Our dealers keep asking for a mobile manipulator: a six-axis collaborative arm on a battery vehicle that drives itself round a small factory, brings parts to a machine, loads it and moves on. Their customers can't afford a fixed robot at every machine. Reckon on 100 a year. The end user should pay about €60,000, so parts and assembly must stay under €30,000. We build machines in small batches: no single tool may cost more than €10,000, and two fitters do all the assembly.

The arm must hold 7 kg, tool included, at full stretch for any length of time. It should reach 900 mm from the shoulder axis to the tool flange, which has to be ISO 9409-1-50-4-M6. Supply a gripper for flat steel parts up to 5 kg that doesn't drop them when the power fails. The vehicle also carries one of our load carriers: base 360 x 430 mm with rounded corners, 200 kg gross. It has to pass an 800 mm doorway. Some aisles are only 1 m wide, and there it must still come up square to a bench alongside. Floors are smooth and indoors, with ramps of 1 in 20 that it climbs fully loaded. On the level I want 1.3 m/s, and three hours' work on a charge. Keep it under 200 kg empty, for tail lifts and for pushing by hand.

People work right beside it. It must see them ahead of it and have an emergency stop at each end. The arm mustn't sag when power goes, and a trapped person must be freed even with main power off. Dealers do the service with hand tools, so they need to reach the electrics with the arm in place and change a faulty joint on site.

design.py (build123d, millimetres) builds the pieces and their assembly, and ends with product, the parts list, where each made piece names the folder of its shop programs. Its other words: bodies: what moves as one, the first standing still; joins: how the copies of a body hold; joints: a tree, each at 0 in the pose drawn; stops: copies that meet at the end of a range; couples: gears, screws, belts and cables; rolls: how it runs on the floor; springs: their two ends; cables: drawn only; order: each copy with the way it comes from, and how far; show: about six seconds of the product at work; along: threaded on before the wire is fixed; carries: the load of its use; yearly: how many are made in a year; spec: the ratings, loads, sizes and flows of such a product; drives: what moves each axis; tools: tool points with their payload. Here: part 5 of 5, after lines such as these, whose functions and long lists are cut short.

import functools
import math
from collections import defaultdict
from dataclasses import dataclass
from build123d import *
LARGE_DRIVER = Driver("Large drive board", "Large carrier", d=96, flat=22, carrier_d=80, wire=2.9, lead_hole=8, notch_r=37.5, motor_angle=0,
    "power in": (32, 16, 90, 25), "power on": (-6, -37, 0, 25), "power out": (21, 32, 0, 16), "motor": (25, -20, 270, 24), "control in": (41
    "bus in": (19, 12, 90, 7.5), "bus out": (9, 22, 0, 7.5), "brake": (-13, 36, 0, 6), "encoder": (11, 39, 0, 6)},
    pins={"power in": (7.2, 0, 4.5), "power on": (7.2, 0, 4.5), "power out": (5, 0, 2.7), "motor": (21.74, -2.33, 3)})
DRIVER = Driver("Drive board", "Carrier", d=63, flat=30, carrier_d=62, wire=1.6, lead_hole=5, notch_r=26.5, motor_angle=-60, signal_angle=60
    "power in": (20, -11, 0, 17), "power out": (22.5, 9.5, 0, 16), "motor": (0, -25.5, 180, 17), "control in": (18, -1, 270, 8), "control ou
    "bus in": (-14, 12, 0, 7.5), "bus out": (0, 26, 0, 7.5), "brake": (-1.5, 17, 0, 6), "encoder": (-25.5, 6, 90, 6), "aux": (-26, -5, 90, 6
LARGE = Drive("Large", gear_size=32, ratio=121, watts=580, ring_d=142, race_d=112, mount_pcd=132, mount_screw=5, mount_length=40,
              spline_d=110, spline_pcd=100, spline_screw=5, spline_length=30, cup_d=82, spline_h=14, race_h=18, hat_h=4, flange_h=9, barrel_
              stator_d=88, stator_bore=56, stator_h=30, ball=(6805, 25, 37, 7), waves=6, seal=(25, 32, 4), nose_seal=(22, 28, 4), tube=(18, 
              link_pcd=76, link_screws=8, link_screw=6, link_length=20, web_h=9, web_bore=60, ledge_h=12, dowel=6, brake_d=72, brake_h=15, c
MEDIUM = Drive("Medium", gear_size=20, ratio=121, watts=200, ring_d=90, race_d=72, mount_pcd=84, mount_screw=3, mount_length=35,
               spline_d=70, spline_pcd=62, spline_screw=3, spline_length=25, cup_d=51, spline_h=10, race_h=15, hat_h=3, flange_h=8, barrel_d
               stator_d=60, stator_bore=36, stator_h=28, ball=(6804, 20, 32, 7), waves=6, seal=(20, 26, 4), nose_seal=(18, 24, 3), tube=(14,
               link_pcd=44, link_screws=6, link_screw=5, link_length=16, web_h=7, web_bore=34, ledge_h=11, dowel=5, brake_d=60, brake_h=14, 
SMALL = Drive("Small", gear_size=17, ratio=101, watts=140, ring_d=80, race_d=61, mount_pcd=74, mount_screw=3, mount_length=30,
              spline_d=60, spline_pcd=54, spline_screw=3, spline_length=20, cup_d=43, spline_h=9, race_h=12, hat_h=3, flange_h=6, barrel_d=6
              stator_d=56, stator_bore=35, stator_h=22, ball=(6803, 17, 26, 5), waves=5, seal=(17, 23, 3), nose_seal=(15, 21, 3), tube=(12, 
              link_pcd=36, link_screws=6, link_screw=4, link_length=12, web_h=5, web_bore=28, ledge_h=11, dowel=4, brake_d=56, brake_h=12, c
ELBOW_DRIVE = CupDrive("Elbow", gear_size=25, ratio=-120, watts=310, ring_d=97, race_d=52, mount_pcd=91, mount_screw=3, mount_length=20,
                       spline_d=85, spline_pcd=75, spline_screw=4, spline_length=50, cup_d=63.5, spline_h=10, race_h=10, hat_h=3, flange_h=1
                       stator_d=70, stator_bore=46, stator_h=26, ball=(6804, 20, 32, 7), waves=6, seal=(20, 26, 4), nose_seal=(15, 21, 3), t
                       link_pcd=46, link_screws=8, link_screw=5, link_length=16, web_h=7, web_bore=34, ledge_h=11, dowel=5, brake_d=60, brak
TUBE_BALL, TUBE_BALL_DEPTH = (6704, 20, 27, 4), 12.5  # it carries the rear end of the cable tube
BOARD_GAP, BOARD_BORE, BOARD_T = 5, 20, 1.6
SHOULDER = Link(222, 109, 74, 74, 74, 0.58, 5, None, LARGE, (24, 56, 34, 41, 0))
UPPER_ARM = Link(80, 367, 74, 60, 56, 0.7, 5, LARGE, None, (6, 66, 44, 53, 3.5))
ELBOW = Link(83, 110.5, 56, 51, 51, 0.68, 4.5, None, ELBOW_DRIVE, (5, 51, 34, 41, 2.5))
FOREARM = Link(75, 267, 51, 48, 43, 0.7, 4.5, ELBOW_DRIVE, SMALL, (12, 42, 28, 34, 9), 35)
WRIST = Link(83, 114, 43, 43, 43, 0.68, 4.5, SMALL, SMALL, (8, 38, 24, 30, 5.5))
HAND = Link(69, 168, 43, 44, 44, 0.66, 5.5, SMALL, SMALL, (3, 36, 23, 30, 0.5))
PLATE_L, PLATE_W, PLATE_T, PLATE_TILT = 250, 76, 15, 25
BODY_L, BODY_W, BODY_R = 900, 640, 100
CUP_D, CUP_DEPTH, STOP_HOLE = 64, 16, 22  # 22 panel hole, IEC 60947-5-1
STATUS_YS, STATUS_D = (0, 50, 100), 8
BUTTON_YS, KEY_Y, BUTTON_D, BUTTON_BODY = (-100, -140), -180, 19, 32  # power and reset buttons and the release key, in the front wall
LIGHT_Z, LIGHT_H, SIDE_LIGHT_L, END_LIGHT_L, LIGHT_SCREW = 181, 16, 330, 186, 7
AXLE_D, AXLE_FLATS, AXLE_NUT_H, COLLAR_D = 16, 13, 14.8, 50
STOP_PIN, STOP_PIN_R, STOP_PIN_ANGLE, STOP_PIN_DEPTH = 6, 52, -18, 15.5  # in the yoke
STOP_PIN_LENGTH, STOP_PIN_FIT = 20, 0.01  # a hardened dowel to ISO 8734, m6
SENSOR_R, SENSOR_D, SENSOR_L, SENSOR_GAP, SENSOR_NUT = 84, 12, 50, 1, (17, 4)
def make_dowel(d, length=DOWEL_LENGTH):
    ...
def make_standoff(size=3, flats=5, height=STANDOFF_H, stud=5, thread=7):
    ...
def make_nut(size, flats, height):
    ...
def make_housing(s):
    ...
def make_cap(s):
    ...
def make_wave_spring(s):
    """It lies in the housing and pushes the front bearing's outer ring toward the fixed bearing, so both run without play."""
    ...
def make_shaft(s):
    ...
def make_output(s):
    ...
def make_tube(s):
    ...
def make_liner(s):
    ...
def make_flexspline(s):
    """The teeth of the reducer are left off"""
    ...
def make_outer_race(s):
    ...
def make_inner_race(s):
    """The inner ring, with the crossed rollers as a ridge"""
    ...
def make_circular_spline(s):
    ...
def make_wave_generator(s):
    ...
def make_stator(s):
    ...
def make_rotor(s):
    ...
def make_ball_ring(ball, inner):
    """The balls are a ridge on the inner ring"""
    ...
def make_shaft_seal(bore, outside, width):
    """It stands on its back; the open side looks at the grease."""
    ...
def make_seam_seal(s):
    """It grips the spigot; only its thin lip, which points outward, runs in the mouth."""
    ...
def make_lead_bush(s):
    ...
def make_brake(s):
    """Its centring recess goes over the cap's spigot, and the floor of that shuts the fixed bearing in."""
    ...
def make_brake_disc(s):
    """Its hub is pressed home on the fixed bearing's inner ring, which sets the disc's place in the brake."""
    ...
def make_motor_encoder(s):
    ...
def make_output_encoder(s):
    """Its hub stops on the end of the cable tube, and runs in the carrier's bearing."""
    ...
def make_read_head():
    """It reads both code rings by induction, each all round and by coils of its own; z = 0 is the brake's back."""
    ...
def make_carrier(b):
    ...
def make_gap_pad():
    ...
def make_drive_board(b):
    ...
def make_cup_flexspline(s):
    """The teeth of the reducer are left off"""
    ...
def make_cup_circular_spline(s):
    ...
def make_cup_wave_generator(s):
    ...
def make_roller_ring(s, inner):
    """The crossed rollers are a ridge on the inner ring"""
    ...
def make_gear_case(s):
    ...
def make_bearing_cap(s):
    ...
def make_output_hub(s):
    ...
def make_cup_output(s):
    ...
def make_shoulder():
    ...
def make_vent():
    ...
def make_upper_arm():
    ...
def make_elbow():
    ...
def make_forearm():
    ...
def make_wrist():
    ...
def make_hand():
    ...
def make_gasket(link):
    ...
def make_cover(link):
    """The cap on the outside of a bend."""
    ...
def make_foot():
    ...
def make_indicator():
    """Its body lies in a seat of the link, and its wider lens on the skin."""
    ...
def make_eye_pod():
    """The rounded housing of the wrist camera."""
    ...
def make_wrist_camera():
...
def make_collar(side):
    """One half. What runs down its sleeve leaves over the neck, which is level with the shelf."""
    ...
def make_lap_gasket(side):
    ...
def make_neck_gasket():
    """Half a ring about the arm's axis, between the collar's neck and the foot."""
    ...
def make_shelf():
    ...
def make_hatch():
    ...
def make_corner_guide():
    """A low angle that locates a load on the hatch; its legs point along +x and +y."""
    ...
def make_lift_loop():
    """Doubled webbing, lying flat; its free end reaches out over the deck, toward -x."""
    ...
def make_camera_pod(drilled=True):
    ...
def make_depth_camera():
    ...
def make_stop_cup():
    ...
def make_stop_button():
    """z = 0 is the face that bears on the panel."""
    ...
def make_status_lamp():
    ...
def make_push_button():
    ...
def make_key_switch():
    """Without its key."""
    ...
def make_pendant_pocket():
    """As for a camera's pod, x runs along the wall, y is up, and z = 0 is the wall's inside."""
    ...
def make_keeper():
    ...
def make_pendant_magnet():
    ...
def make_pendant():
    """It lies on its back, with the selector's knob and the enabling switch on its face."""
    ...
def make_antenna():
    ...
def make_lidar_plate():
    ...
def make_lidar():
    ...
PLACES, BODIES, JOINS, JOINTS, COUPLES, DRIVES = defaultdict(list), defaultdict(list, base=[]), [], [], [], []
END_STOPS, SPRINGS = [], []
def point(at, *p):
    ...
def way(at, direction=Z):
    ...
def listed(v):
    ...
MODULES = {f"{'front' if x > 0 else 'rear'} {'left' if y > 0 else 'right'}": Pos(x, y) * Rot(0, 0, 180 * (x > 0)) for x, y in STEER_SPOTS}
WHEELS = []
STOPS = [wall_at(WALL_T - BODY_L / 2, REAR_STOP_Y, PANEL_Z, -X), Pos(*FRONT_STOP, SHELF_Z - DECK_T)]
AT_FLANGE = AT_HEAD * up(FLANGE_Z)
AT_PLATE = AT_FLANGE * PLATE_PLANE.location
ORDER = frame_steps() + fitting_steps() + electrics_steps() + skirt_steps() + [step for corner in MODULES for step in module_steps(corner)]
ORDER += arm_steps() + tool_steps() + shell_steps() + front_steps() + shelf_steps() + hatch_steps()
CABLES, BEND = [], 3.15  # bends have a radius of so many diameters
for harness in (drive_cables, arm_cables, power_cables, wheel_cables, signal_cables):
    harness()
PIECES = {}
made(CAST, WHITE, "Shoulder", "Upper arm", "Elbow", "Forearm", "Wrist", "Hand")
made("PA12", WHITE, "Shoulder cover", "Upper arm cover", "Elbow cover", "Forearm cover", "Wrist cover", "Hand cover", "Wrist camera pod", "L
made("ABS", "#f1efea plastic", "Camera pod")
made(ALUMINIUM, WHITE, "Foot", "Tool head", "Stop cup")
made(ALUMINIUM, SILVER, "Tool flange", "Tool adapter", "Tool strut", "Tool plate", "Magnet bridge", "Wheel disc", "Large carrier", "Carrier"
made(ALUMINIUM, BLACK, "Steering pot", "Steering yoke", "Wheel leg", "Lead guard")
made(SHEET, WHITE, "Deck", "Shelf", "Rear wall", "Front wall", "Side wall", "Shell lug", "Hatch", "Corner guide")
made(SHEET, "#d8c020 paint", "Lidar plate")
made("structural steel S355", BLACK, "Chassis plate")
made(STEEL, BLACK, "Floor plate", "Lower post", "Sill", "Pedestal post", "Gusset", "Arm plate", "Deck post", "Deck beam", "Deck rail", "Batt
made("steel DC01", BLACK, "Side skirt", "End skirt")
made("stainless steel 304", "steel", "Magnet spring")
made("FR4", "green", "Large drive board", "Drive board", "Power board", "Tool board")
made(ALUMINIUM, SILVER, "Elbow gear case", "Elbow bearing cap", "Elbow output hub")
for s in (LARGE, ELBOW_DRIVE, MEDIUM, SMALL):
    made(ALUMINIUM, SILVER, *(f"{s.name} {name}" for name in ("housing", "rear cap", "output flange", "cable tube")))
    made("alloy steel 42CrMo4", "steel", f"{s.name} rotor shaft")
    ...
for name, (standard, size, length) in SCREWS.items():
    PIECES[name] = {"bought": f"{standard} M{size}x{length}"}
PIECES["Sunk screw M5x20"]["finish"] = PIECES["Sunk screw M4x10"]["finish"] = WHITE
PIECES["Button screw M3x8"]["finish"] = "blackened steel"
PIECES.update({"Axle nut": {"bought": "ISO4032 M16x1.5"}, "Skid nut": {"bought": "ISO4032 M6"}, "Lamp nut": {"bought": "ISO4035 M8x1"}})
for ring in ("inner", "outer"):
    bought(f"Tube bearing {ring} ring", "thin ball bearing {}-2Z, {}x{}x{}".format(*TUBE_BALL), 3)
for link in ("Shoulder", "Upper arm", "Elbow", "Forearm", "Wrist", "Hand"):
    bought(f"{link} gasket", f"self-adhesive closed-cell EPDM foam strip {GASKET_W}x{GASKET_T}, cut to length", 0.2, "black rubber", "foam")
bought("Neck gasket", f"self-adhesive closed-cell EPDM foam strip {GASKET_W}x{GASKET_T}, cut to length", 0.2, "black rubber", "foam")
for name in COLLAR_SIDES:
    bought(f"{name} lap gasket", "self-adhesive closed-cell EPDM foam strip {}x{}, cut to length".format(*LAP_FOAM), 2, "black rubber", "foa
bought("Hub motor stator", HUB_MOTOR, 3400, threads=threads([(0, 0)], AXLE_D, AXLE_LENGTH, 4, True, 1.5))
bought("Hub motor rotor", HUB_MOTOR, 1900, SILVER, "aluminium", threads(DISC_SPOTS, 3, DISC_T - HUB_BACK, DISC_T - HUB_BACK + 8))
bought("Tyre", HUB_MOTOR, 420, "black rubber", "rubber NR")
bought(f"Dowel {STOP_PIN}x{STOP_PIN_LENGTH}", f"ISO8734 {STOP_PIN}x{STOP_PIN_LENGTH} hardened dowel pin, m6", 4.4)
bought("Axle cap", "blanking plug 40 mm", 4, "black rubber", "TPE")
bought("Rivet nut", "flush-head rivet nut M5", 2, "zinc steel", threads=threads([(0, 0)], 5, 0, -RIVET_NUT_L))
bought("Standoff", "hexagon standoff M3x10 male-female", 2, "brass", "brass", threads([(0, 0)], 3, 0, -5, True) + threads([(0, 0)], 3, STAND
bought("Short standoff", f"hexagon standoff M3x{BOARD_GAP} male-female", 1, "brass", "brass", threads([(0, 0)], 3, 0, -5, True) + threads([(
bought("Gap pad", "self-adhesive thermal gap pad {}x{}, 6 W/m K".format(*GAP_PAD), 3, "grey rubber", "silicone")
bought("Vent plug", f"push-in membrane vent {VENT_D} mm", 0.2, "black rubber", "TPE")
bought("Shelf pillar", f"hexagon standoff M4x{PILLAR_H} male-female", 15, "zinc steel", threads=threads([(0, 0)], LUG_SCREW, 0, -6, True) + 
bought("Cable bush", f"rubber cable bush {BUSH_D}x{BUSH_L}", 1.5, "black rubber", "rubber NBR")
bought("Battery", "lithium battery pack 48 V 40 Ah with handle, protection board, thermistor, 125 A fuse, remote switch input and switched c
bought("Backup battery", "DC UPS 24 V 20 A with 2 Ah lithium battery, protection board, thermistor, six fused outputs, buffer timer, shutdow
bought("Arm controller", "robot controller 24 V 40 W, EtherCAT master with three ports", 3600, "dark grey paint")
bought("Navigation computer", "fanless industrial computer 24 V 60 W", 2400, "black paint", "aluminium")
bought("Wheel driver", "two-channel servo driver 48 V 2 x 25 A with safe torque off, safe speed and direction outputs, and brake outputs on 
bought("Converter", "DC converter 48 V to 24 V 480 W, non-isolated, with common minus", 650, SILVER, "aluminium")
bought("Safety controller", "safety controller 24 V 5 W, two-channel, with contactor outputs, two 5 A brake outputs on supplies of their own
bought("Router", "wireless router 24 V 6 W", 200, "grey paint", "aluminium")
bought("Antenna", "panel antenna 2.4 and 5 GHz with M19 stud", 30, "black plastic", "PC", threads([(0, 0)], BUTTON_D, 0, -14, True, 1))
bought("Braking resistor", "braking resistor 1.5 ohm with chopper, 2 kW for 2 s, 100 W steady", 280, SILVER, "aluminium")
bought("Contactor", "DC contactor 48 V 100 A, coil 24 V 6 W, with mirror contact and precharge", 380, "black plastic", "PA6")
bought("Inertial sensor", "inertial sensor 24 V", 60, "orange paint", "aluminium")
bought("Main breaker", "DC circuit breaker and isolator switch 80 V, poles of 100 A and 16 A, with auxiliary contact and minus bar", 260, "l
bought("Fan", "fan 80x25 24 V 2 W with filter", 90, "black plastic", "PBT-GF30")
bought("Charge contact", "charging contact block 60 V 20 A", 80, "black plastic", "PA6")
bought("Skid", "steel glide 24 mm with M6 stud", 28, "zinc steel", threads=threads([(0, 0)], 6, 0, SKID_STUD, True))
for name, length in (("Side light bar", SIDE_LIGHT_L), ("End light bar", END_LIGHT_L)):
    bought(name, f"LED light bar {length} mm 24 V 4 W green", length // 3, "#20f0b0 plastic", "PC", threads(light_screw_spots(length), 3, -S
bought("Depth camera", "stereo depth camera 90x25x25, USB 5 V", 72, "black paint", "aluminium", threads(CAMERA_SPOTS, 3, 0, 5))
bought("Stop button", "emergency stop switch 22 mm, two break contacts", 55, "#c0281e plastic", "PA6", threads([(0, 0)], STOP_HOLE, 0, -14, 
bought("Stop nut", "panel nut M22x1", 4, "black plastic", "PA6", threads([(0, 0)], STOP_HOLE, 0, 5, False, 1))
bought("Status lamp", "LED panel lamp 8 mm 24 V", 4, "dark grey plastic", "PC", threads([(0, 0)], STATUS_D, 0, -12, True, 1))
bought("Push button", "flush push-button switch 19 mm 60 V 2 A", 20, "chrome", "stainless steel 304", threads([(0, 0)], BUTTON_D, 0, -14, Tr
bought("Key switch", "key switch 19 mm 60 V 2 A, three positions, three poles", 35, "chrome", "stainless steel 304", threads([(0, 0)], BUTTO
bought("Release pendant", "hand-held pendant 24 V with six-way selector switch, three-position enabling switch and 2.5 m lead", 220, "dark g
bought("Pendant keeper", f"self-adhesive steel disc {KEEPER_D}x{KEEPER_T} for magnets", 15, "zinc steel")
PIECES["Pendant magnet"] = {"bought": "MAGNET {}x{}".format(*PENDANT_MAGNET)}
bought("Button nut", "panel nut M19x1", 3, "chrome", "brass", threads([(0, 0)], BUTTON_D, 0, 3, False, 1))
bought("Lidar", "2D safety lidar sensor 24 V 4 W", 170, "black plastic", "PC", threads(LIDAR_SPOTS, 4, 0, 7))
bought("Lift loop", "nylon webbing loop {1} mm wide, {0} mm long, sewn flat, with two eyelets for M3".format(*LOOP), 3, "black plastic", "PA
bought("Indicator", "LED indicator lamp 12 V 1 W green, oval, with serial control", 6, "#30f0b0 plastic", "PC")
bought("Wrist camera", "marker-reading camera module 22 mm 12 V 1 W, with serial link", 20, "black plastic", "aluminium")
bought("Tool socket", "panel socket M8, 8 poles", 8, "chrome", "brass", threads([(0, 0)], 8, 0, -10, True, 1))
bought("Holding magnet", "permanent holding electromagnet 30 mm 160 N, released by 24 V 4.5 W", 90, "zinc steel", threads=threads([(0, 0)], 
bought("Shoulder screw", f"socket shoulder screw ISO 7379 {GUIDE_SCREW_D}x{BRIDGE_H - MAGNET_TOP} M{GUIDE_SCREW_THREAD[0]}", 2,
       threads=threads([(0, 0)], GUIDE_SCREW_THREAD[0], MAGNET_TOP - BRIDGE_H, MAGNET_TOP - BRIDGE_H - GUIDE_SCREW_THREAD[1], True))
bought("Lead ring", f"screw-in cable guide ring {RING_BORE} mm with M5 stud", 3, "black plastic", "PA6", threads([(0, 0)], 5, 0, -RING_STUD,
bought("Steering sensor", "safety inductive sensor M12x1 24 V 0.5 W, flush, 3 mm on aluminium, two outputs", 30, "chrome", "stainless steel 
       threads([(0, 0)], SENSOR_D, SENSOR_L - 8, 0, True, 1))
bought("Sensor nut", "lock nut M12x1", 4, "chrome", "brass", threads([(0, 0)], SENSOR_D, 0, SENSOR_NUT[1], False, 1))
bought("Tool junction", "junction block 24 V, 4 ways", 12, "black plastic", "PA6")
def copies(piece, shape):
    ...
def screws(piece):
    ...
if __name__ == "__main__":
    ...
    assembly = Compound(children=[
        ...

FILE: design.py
        *copies("End skirt", make_end_skirt()),  # End skirt
        *copies("End light bar", make_light_bar(END_LIGHT_L)),  # End light bar
        *copies("Side skirt", make_side_skirt()),  # Side skirt
        *copies("Side light bar", make_light_bar(SIDE_LIGHT_L)),  # Side light bar
        *copies("Steering pot", make_steering_pot()),  # Steering pot
        *copies("Dowel 5x10", make_dowel(5)),  # Dowel 5x10
        *copies("Large drive board", make_drive_board(LARGE_DRIVER)),  # Large drive board
        *copies("Drive board", make_drive_board(DRIVER)),  # Drive board
        *copies("Large carrier", make_carrier(LARGE_DRIVER)),  # Large carrier
        *copies("Carrier", make_carrier(DRIVER)),  # Carrier
        *copies("Tube bearing inner ring", make_ball_ring(TUBE_BALL, inner=True)),  # Tube bearing inner ring
        *copies("Tube bearing outer ring", make_ball_ring(TUBE_BALL, inner=False)),  # Tube bearing outer ring
        *copies("Short standoff", make_standoff(height=BOARD_GAP, thread=BOARD_GAP - 1)),  # Short standoff
        *copies("Gap pad", make_gap_pad()),  # Gap pad
        *copies("Steering yoke", make_yoke()),  # Steering yoke
        *copies("Dowel 6x20", make_dowel(STOP_PIN + STOP_PIN_FIT, STOP_PIN_LENGTH)),  # Dowel 6x20
        *copies("Wheel leg", make_leg()),  # Wheel leg
        *copies("Lead guard", make_lead_guard()),  # Lead guard
        *copies("Lead ring", make_lead_ring()),  # Lead ring
        *copies("Steering sensor", make_steering_sensor()),  # Steering sensor
        *copies("Sensor nut", make_nut(SENSOR_D, *SENSOR_NUT)),  # Sensor nut
        *copies("Hub motor stator", make_hub_stator()),  # Hub motor stator
        *copies("Hub motor rotor", make_hub_rotor()),  # Hub motor rotor
        *copies("Tyre", make_tyre()),  # Tyre
        *copies("Wheel disc", make_wheel_disc()),  # Wheel disc
        *copies("Axle cap", make_axle_cap()),  # Axle cap
        *copies("Axle nut", make_nut(AXLE_D, 24, AXLE_NUT_H)),  # Axle nut
        *copies("Deck", make_deck()),  # Deck
        *copies("Rear wall", make_rear_wall()),  # Rear wall
        *copies("Front wall", make_front_wall()),  # Front wall
        *copies("Side wall", make_side_wall()),  # Side wall
        *copies("Shell lug", make_shell_lug()),  # Shell lug
        *copies("Camera pod", make_camera_pod()),  # Camera pod
        *copies("Depth camera", make_depth_camera()),  # Depth camera
        *copies("Stop cup", make_stop_cup()),  # Stop cup
        *copies("Stop button", make_stop_button()),  # Stop button
        *copies("Stop nut", make_nut(STOP_HOLE, 27, 5)),  # Stop nut
        *copies("Status lamp", make_status_lamp()),  # Status lamp
        *copies("Lamp nut", make_nut(STATUS_D, 13, 4)),  # Lamp nut
        *copies("Push button", make_push_button()),  # Push button
        *copies("Button nut", make_nut(BUTTON_D, 22, 3)),  # Button nut
        *copies("Key switch", make_key_switch()),  # Key switch
        *copies("Pendant pocket", make_pendant_pocket()),  # Pendant pocket
        *copies("Pendant keeper", make_keeper()),  # Pendant keeper
        *copies("Pendant magnet", make_pendant_magnet()),  # Pendant magnet
        *copies("Release pendant", make_pendant()),  # Release pendant
        *copies("Antenna", make_antenna()),  # Antenna
        *copies("Foot", make_foot()),  # Foot
        *copies("Left collar", make_collar(1)),  # Left collar
        *copies("Right collar", make_collar(-1)),  # Right collar
        *copies("Left lap gasket", make_lap_gasket(1)),  # Left lap gasket
        *copies("Right lap gasket", make_lap_gasket(-1)),  # Right lap gasket
        *copies("Neck gasket", make_neck_gasket()),  # Neck gasket
        *copies("Shoulder", make_shoulder()),  # Shoulder
        *copies("Vent plug", make_vent()),  # Vent plug
        *copies("Upper arm", make_upper_arm()),  # Upper arm
        *copies("Elbow", make_elbow()),  # Elbow
        *copies("Forearm", make_forearm()),  # Forearm
        *copies("Dowel 4x10", make_dowel(4)),  # Dowel 4x10
        *copies("Wrist", make_wrist()),  # Wrist
        *copies("Hand", make_hand()),  # Hand
        *copies("Shoulder cover", make_cover(SHOULDER)),  # Shoulder cover
        *copies("Shoulder gasket", make_gasket(SHOULDER)),  # Shoulder gasket
        *copies("Upper arm cover", make_cover(UPPER_ARM)),  # Upper arm cover
        *copies("Upper arm gasket", make_gasket(UPPER_ARM)),  # Upper arm gasket
        *copies("Elbow cover", make_cover(ELBOW)),  # Elbow cover
        *copies("Elbow gasket", make_gasket(ELBOW)),  # Elbow gasket
        *copies("Forearm cover", make_cover(FOREARM)),  # Forearm cover
        *copies("Forearm gasket", make_gasket(FOREARM)),  # Forearm gasket
        *copies("Wrist cover", make_cover(WRIST)),  # Wrist cover
        *copies("Wrist gasket", make_gasket(WRIST)),  # Wrist gasket
        *copies("Hand cover", make_cover(HAND)),  # Hand cover
        *copies("Hand gasket", make_gasket(HAND)),  # Hand gasket
        *copies("Indicator", make_indicator()),  # Indicator
        *copies("Wrist camera pod", make_eye_pod()),  # Wrist camera pod
        *copies("Wrist camera", make_wrist_camera()),  # Wrist camera
        *copies("Tool head", make_tool_head()),  # Tool head
        *copies("Tool flange", make_tool_flange()),  # Tool flange
        *copies("Tool socket", make_tool_socket()),  # Tool socket
        *copies("Tool board", make_tool_board()),  # Tool board
        *copies("Tool adapter", make_adapter()),  # Tool adapter
        *copies("Tool strut", make_strut()),  # Tool strut
        *copies("Tool plate", make_tool_plate()),  # Tool plate
        *copies("Tool junction", make_junction()),  # Tool junction
        *copies("Magnet bridge", make_bridge()),  # Magnet bridge
        *copies("Holding magnet", make_magnet()),  # Holding magnet
        *copies("Magnet spring", make_magnet_spring()),  # Magnet spring
        *copies("Shoulder screw", make_shoulder_screw()),  # Shoulder screw
        *copies("Shelf", make_shelf()),  # Shelf
        *copies("Lidar plate", make_lidar_plate()),  # Lidar plate
        *copies("Lidar", make_lidar()),  # Lidar
        *copies("Shelf pillar", make_shelf_pillar()),  # Shelf pillar
        *copies("Hatch", make_hatch()),  # Hatch
        *copies("Corner guide", make_corner_guide()),  # Corner guide
        *copies("Lift loop", make_lift_loop()),  # Lift loop
        *copies("Large housing", make_housing(LARGE)),  # Large housing
        *copies("Large shaft seal", make_shaft_seal(*LARGE.seal)),  # Large shaft seal
        *copies("Large nose seal", make_shaft_seal(*LARGE.nose_seal)),  # Large nose seal
        *copies("Large stator", make_stator(LARGE)),  # Large stator
        *copies("Large rear cap", make_cap(LARGE)),  # Large rear cap
        *copies("Large wave spring", make_wave_spring(LARGE)),  # Large wave spring
        *copies("Large brake", make_brake(LARGE)),  # Large brake
        *copies("Large rotor shaft", make_shaft(LARGE)),  # Large rotor shaft
        *copies("Large rotor", make_rotor(LARGE)),  # Large rotor
        *copies("Large brake disc", make_brake_disc(LARGE)),  # Large brake disc
        *copies("Large motor encoder", make_motor_encoder(LARGE)),  # Large motor encoder
        *copies("Large wave generator", make_wave_generator(LARGE)),  # Large wave generator
        *copies("Large bearing inner ring", make_ball_ring(LARGE.ball, inner=True)),  # Large bearing inner ring
        *copies("Large bearing outer ring", make_ball_ring(LARGE.ball, inner=False)),  # Large bearing outer ring
        *copies("Large flexspline", make_flexspline(LARGE)),  # Large flexspline
        *copies("Large outer race", make_outer_race(LARGE)),  # Large outer race
        *copies("Large circular spline", make_circular_spline(LARGE)),  # Large circular spline
        *copies("Large inner race", make_inner_race(LARGE)),  # Large inner race
        *copies("Large output flange", make_output(LARGE)),  # Large output flange
        *copies("Large cable tube", make_tube(LARGE)),  # Large cable tube
        *copies("Large liner", make_liner(LARGE)),  # Large liner
        *copies("Large output encoder", make_output_encoder(LARGE)),  # Large output encoder
        *copies("Large read head", make_read_head()),  # Large read head
        *copies("Large lead bush", make_lead_bush(LARGE)),  # Large lead bush
        *copies("Large seam seal", make_seam_seal(LARGE)),  # Large seam seal
        *copies("Elbow housing", make_housing(ELBOW_DRIVE)),  # Elbow housing
        *copies("Elbow shaft seal", make_shaft_seal(*ELBOW_DRIVE.seal)),  # Elbow shaft seal
        *copies("Elbow nose seal", make_shaft_seal(*ELBOW_DRIVE.nose_seal)),  # Elbow nose seal
        *copies("Elbow stator", make_stator(ELBOW_DRIVE)),  # Elbow stator
        *copies("Elbow rear cap", make_cap(ELBOW_DRIVE)),  # Elbow rear cap
        *copies("Elbow wave spring", make_wave_spring(ELBOW_DRIVE)),  # Elbow wave spring
        *copies("Elbow brake", make_brake(ELBOW_DRIVE)),  # Elbow brake
        *copies("Elbow rotor shaft", make_shaft(ELBOW_DRIVE)),  # Elbow rotor shaft
        *copies("Elbow rotor", make_rotor(ELBOW_DRIVE)),  # Elbow rotor
        *copies("Elbow brake disc", make_brake_disc(ELBOW_DRIVE)),  # Elbow brake disc
        *copies("Elbow motor encoder", make_motor_encoder(ELBOW_DRIVE)),  # Elbow motor encoder
        *copies("Elbow wave generator", make_cup_wave_generator(ELBOW_DRIVE)),  # Elbow wave generator
        *copies("Elbow bearing inner ring", make_ball_ring(ELBOW_DRIVE.ball, inner=True)),  # Elbow bearing inner ring
        *copies("Elbow bearing outer ring", make_ball_ring(ELBOW_DRIVE.ball, inner=False)),  # Elbow bearing outer ring
        *copies("Elbow flexspline", make_cup_flexspline(ELBOW_DRIVE)),  # Elbow flexspline
        *copies("Elbow outer race", make_roller_ring(ELBOW_DRIVE, inner=False)),  # Elbow outer race
        *copies("Elbow circular spline", make_cup_circular_spline(ELBOW_DRIVE)),  # Elbow circular spline
        *copies("Elbow inner race", make_roller_ring(ELBOW_DRIVE, inner=True)),  # Elbow inner race
        *copies("Elbow output flange", make_cup_output(ELBOW_DRIVE)),  # Elbow output flange
        *copies("Elbow cable tube", make_tube(ELBOW_DRIVE)),  # Elbow cable tube
        *copies("Elbow liner", make_liner(ELBOW_DRIVE)),  # Elbow liner
        *copies("Elbow output encoder", make_output_encoder(ELBOW_DRIVE)),  # Elbow output encoder
        *copies("Elbow read head", make_read_head()),  # Elbow read head
        *copies("Elbow lead bush", make_lead_bush(ELBOW_DRIVE)),  # Elbow lead bush
        *copies("Elbow seam seal", make_seam_seal(ELBOW_DRIVE)),  # Elbow seam seal
        *copies("Elbow gear case", make_gear_case(ELBOW_DRIVE)),  # Elbow gear case
        *copies("Elbow bearing cap", make_bearing_cap(ELBOW_DRIVE)),  # Elbow bearing cap
        *copies("Elbow output hub", make_output_hub(ELBOW_DRIVE)),  # Elbow output hub

        *copies("Medium housing", make_housing(MEDIUM)),  # Medium housing
        *copies("Medium shaft seal", make_shaft_seal(*MEDIUM.seal)),  # Medium shaft seal
        *copies("Medium nose seal", make_shaft_seal(*MEDIUM.nose_seal)),  # Medium nose seal
        *copies("Medium stator", make_stator(MEDIUM)),  # Medium stator
        *copies("Medium rear cap", make_cap(MEDIUM)),  # Medium rear cap
        *copies("Medium wave spring", make_wave_spring(MEDIUM)),  # Medium wave spring
        *copies("Medium brake", make_brake(MEDIUM)),  # Medium brake
        *copies("Medium rotor shaft", make_shaft(MEDIUM)),  # Medium rotor shaft
        *copies("Medium rotor", make_rotor(MEDIUM)),  # Medium rotor
        *copies("Medium brake disc", make_brake_disc(MEDIUM)),  # Medium brake disc
        *copies("Medium motor encoder", make_motor_encoder(MEDIUM)),  # Medium motor encoder
        *copies("Medium wave generator", make_wave_generator(MEDIUM)),  # Medium wave generator
        *copies("Medium bearing inner ring", make_ball_ring(MEDIUM.ball, inner=True)),  # Medium bearing inner ring
        *copies("Medium bearing outer ring", make_ball_ring(MEDIUM.ball, inner=False)),  # Medium bearing outer ring
        *copies("Medium flexspline", make_flexspline(MEDIUM)),  # Medium flexspline
        *copies("Medium outer race", make_outer_race(MEDIUM)),  # Medium outer race
        *copies("Medium circular spline", make_circular_spline(MEDIUM)),  # Medium circular spline
        *copies("Medium inner race", make_inner_race(MEDIUM)),  # Medium inner race
        *copies("Medium output flange", make_output(MEDIUM)),  # Medium output flange
        *copies("Medium cable tube", make_tube(MEDIUM)),  # Medium cable tube
        *copies("Medium liner", make_liner(MEDIUM)),  # Medium liner
        *copies("Medium output encoder", make_output_encoder(MEDIUM)),  # Medium output encoder
        *copies("Medium read head", make_read_head()),  # Medium read head
        *copies("Medium lead bush", make_lead_bush(MEDIUM)),  # Medium lead bush
        *copies("Medium seam seal", make_seam_seal(MEDIUM)),  # Medium seam seal
        *copies("Small housing", make_housing(SMALL)),  # Small housing
        *copies("Small shaft seal", make_shaft_seal(*SMALL.seal)),  # Small shaft seal
        *copies("Small nose seal", make_shaft_seal(*SMALL.nose_seal)),  # Small nose seal
        *copies("Small stator", make_stator(SMALL)),  # Small stator
        *copies("Small rear cap", make_cap(SMALL)),  # Small rear cap
        *copies("Small wave spring", make_wave_spring(SMALL)),  # Small wave spring
        *copies("Small brake", make_brake(SMALL)),  # Small brake
        *copies("Small rotor shaft", make_shaft(SMALL)),  # Small rotor shaft
        *copies("Small rotor", make_rotor(SMALL)),  # Small rotor
        *copies("Small brake disc", make_brake_disc(SMALL)),  # Small brake disc
        *copies("Small motor encoder", make_motor_encoder(SMALL)),  # Small motor encoder
        *copies("Small wave generator", make_wave_generator(SMALL)),  # Small wave generator
        *copies("Small bearing inner ring", make_ball_ring(SMALL.ball, inner=True)),  # Small bearing inner ring
        *copies("Small bearing outer ring", make_ball_ring(SMALL.ball, inner=False)),  # Small bearing outer ring
        *copies("Small flexspline", make_flexspline(SMALL)),  # Small flexspline
        *copies("Small outer race", make_outer_race(SMALL)),  # Small outer race
        *copies("Small circular spline", make_circular_spline(SMALL)),  # Small circular spline
        *copies("Small inner race", make_inner_race(SMALL)),  # Small inner race
        *copies("Small output flange", make_output(SMALL)),  # Small output flange
        *copies("Small cable tube", make_tube(SMALL)),  # Small cable tube
        *copies("Small liner", make_liner(SMALL)),  # Small liner
        *copies("Small output encoder", make_output_encoder(SMALL)),  # Small output encoder
        *copies("Small read head", make_read_head()),  # Small read head
        *copies("Small lead bush", make_lead_bush(SMALL)),  # Small lead bush
        *copies("Small seam seal", make_seam_seal(SMALL)),  # Small seam seal
        *screws("Button screw M3x5"),  # Button screw M3x5
        *screws("Button screw M3x6"),  # Button screw M3x6
        *screws("Button screw M3x8"),  # Button screw M3x8
        *screws("Button screw M4x12"),  # Button screw M4x12
        *screws("Button screw M5x8"),  # Button screw M5x8
        *screws("Button screw M6x12"),  # Button screw M6x12
        *screws("Cap screw M10x30"),  # Cap screw M10x30
        *screws("Cap screw M2.5x16"),  # Cap screw M2.5x16
        *screws("Cap screw M3x12"),  # Cap screw M3x12
        *screws("Cap screw M3x16"),  # Cap screw M3x16
        *screws("Cap screw M3x20"),  # Cap screw M3x20
        *screws("Cap screw M3x25"),  # Cap screw M3x25
        *screws("Cap screw M3x30"),  # Cap screw M3x30
        *screws("Cap screw M3x35"),  # Cap screw M3x35
        *screws("Cap screw M3x8"),  # Cap screw M3x8
        *screws("Cap screw M4x12"),  # Cap screw M4x12
        *screws("Cap screw M4x16"),  # Cap screw M4x16
        *screws("Cap screw M4x25"),  # Cap screw M4x25
        *screws("Cap screw M4x30"),  # Cap screw M4x30
        *screws("Cap screw M4x50"),  # Cap screw M4x50
        *screws("Cap screw M4x8"),  # Cap screw M4x8
        *screws("Cap screw M5x16"),  # Cap screw M5x16
        *screws("Cap screw M5x30"),  # Cap screw M5x30
        *screws("Cap screw M5x40"),  # Cap screw M5x40
        *screws("Cap screw M5x8"),  # Cap screw M5x8
        *screws("Cap screw M6x12"),  # Cap screw M6x12
        *screws("Cap screw M6x20"),  # Cap screw M6x20
        *screws("Cap screw M6x25"),  # Cap screw M6x25
        *screws("Cap screw M8x20"),  # Cap screw M8x20
        *screws("Sunk screw M3x12"),  # Sunk screw M3x12
        *screws("Sunk screw M4x10"),  # Sunk screw M4x10
        *screws("Sunk screw M5x20"),  # Sunk screw M5x20
    ])

STEERS = [f"{corner} steer" for corner in MODULES]
product = {
    "name": "Mobile manipulator: six-axis cobot arm on a four-wheel-steered base",
    "yearly": 100,
    "pieces": PIECES,
    "bodies": dict(BODIES),
    "joins": JOINS,
    "joints": JOINTS,
    "stops": END_STOPS,
    "springs": SPRINGS,
    "couples": COUPLES,
    "drives": DRIVES,
    # The rated 7 kg includes the gripper; here it is put on top of it
    "tools": [{"on": "Tool flange-1", "at": listed(AT_FLANGE.position), "payload_kg": 7}],
    "rolls": {"along": [1, 0, 0], "wheels": WHEELS},
    "cables": CABLES,
    "order": ORDER,
    "carries": [{"on": ["Hatch-1"], "newtons": 2000}],
    "show": [
        {"move": {"roll": 400}, "seconds": 1.2},
        {"move": {"J2": -25, "J3": 25, "J4": 42, "J5": 41, "J6": 51.5}, "seconds": 1.2},
        {"light": True, "seconds": 0.3},
        {"move": {"J1": 147, "J2": 5, "J3": 61, "J5": 57}, "seconds": 1.8},
        {"move": {"J2": -3, "J3": 86, "J5": 90}, "seconds": 0.9},
        {"move": {"J1": 0, "J2": 0, "J3": 0, "J4": 0, "J5": 0, "J6": 0, **{name: 90 for name in STEERS}}, "seconds": 1.6},
        {"move": {name: 0 for name in STEERS}, "seconds": 0.8},
    ],
    # The mass is an estimate: 28 kg of arm and about 147 kg of base
    "spec": {"grams": 175000, "volts": 48, "size": [None, BODY_W, None], "mates": [["Tool flange-1", "PCD 50"]],
             "loads": [*({"on": f"Stop cup-{k}", "newtons": 300, "way": listed(-way(at)), "at": listed(point(at, STOP_HOLE / 2 + 2, 0, -CUP_DEPTH))} for k, at in enumerate(STOPS, 1)),  # a blow of the palm
                       {"on": "Tool plate-1", "newtons": 150, "way": [0, 0, -1], "at": listed(point(AT_PLATE, 0, PLATE_W / 2, 0))}]},  # guiding by hand
}
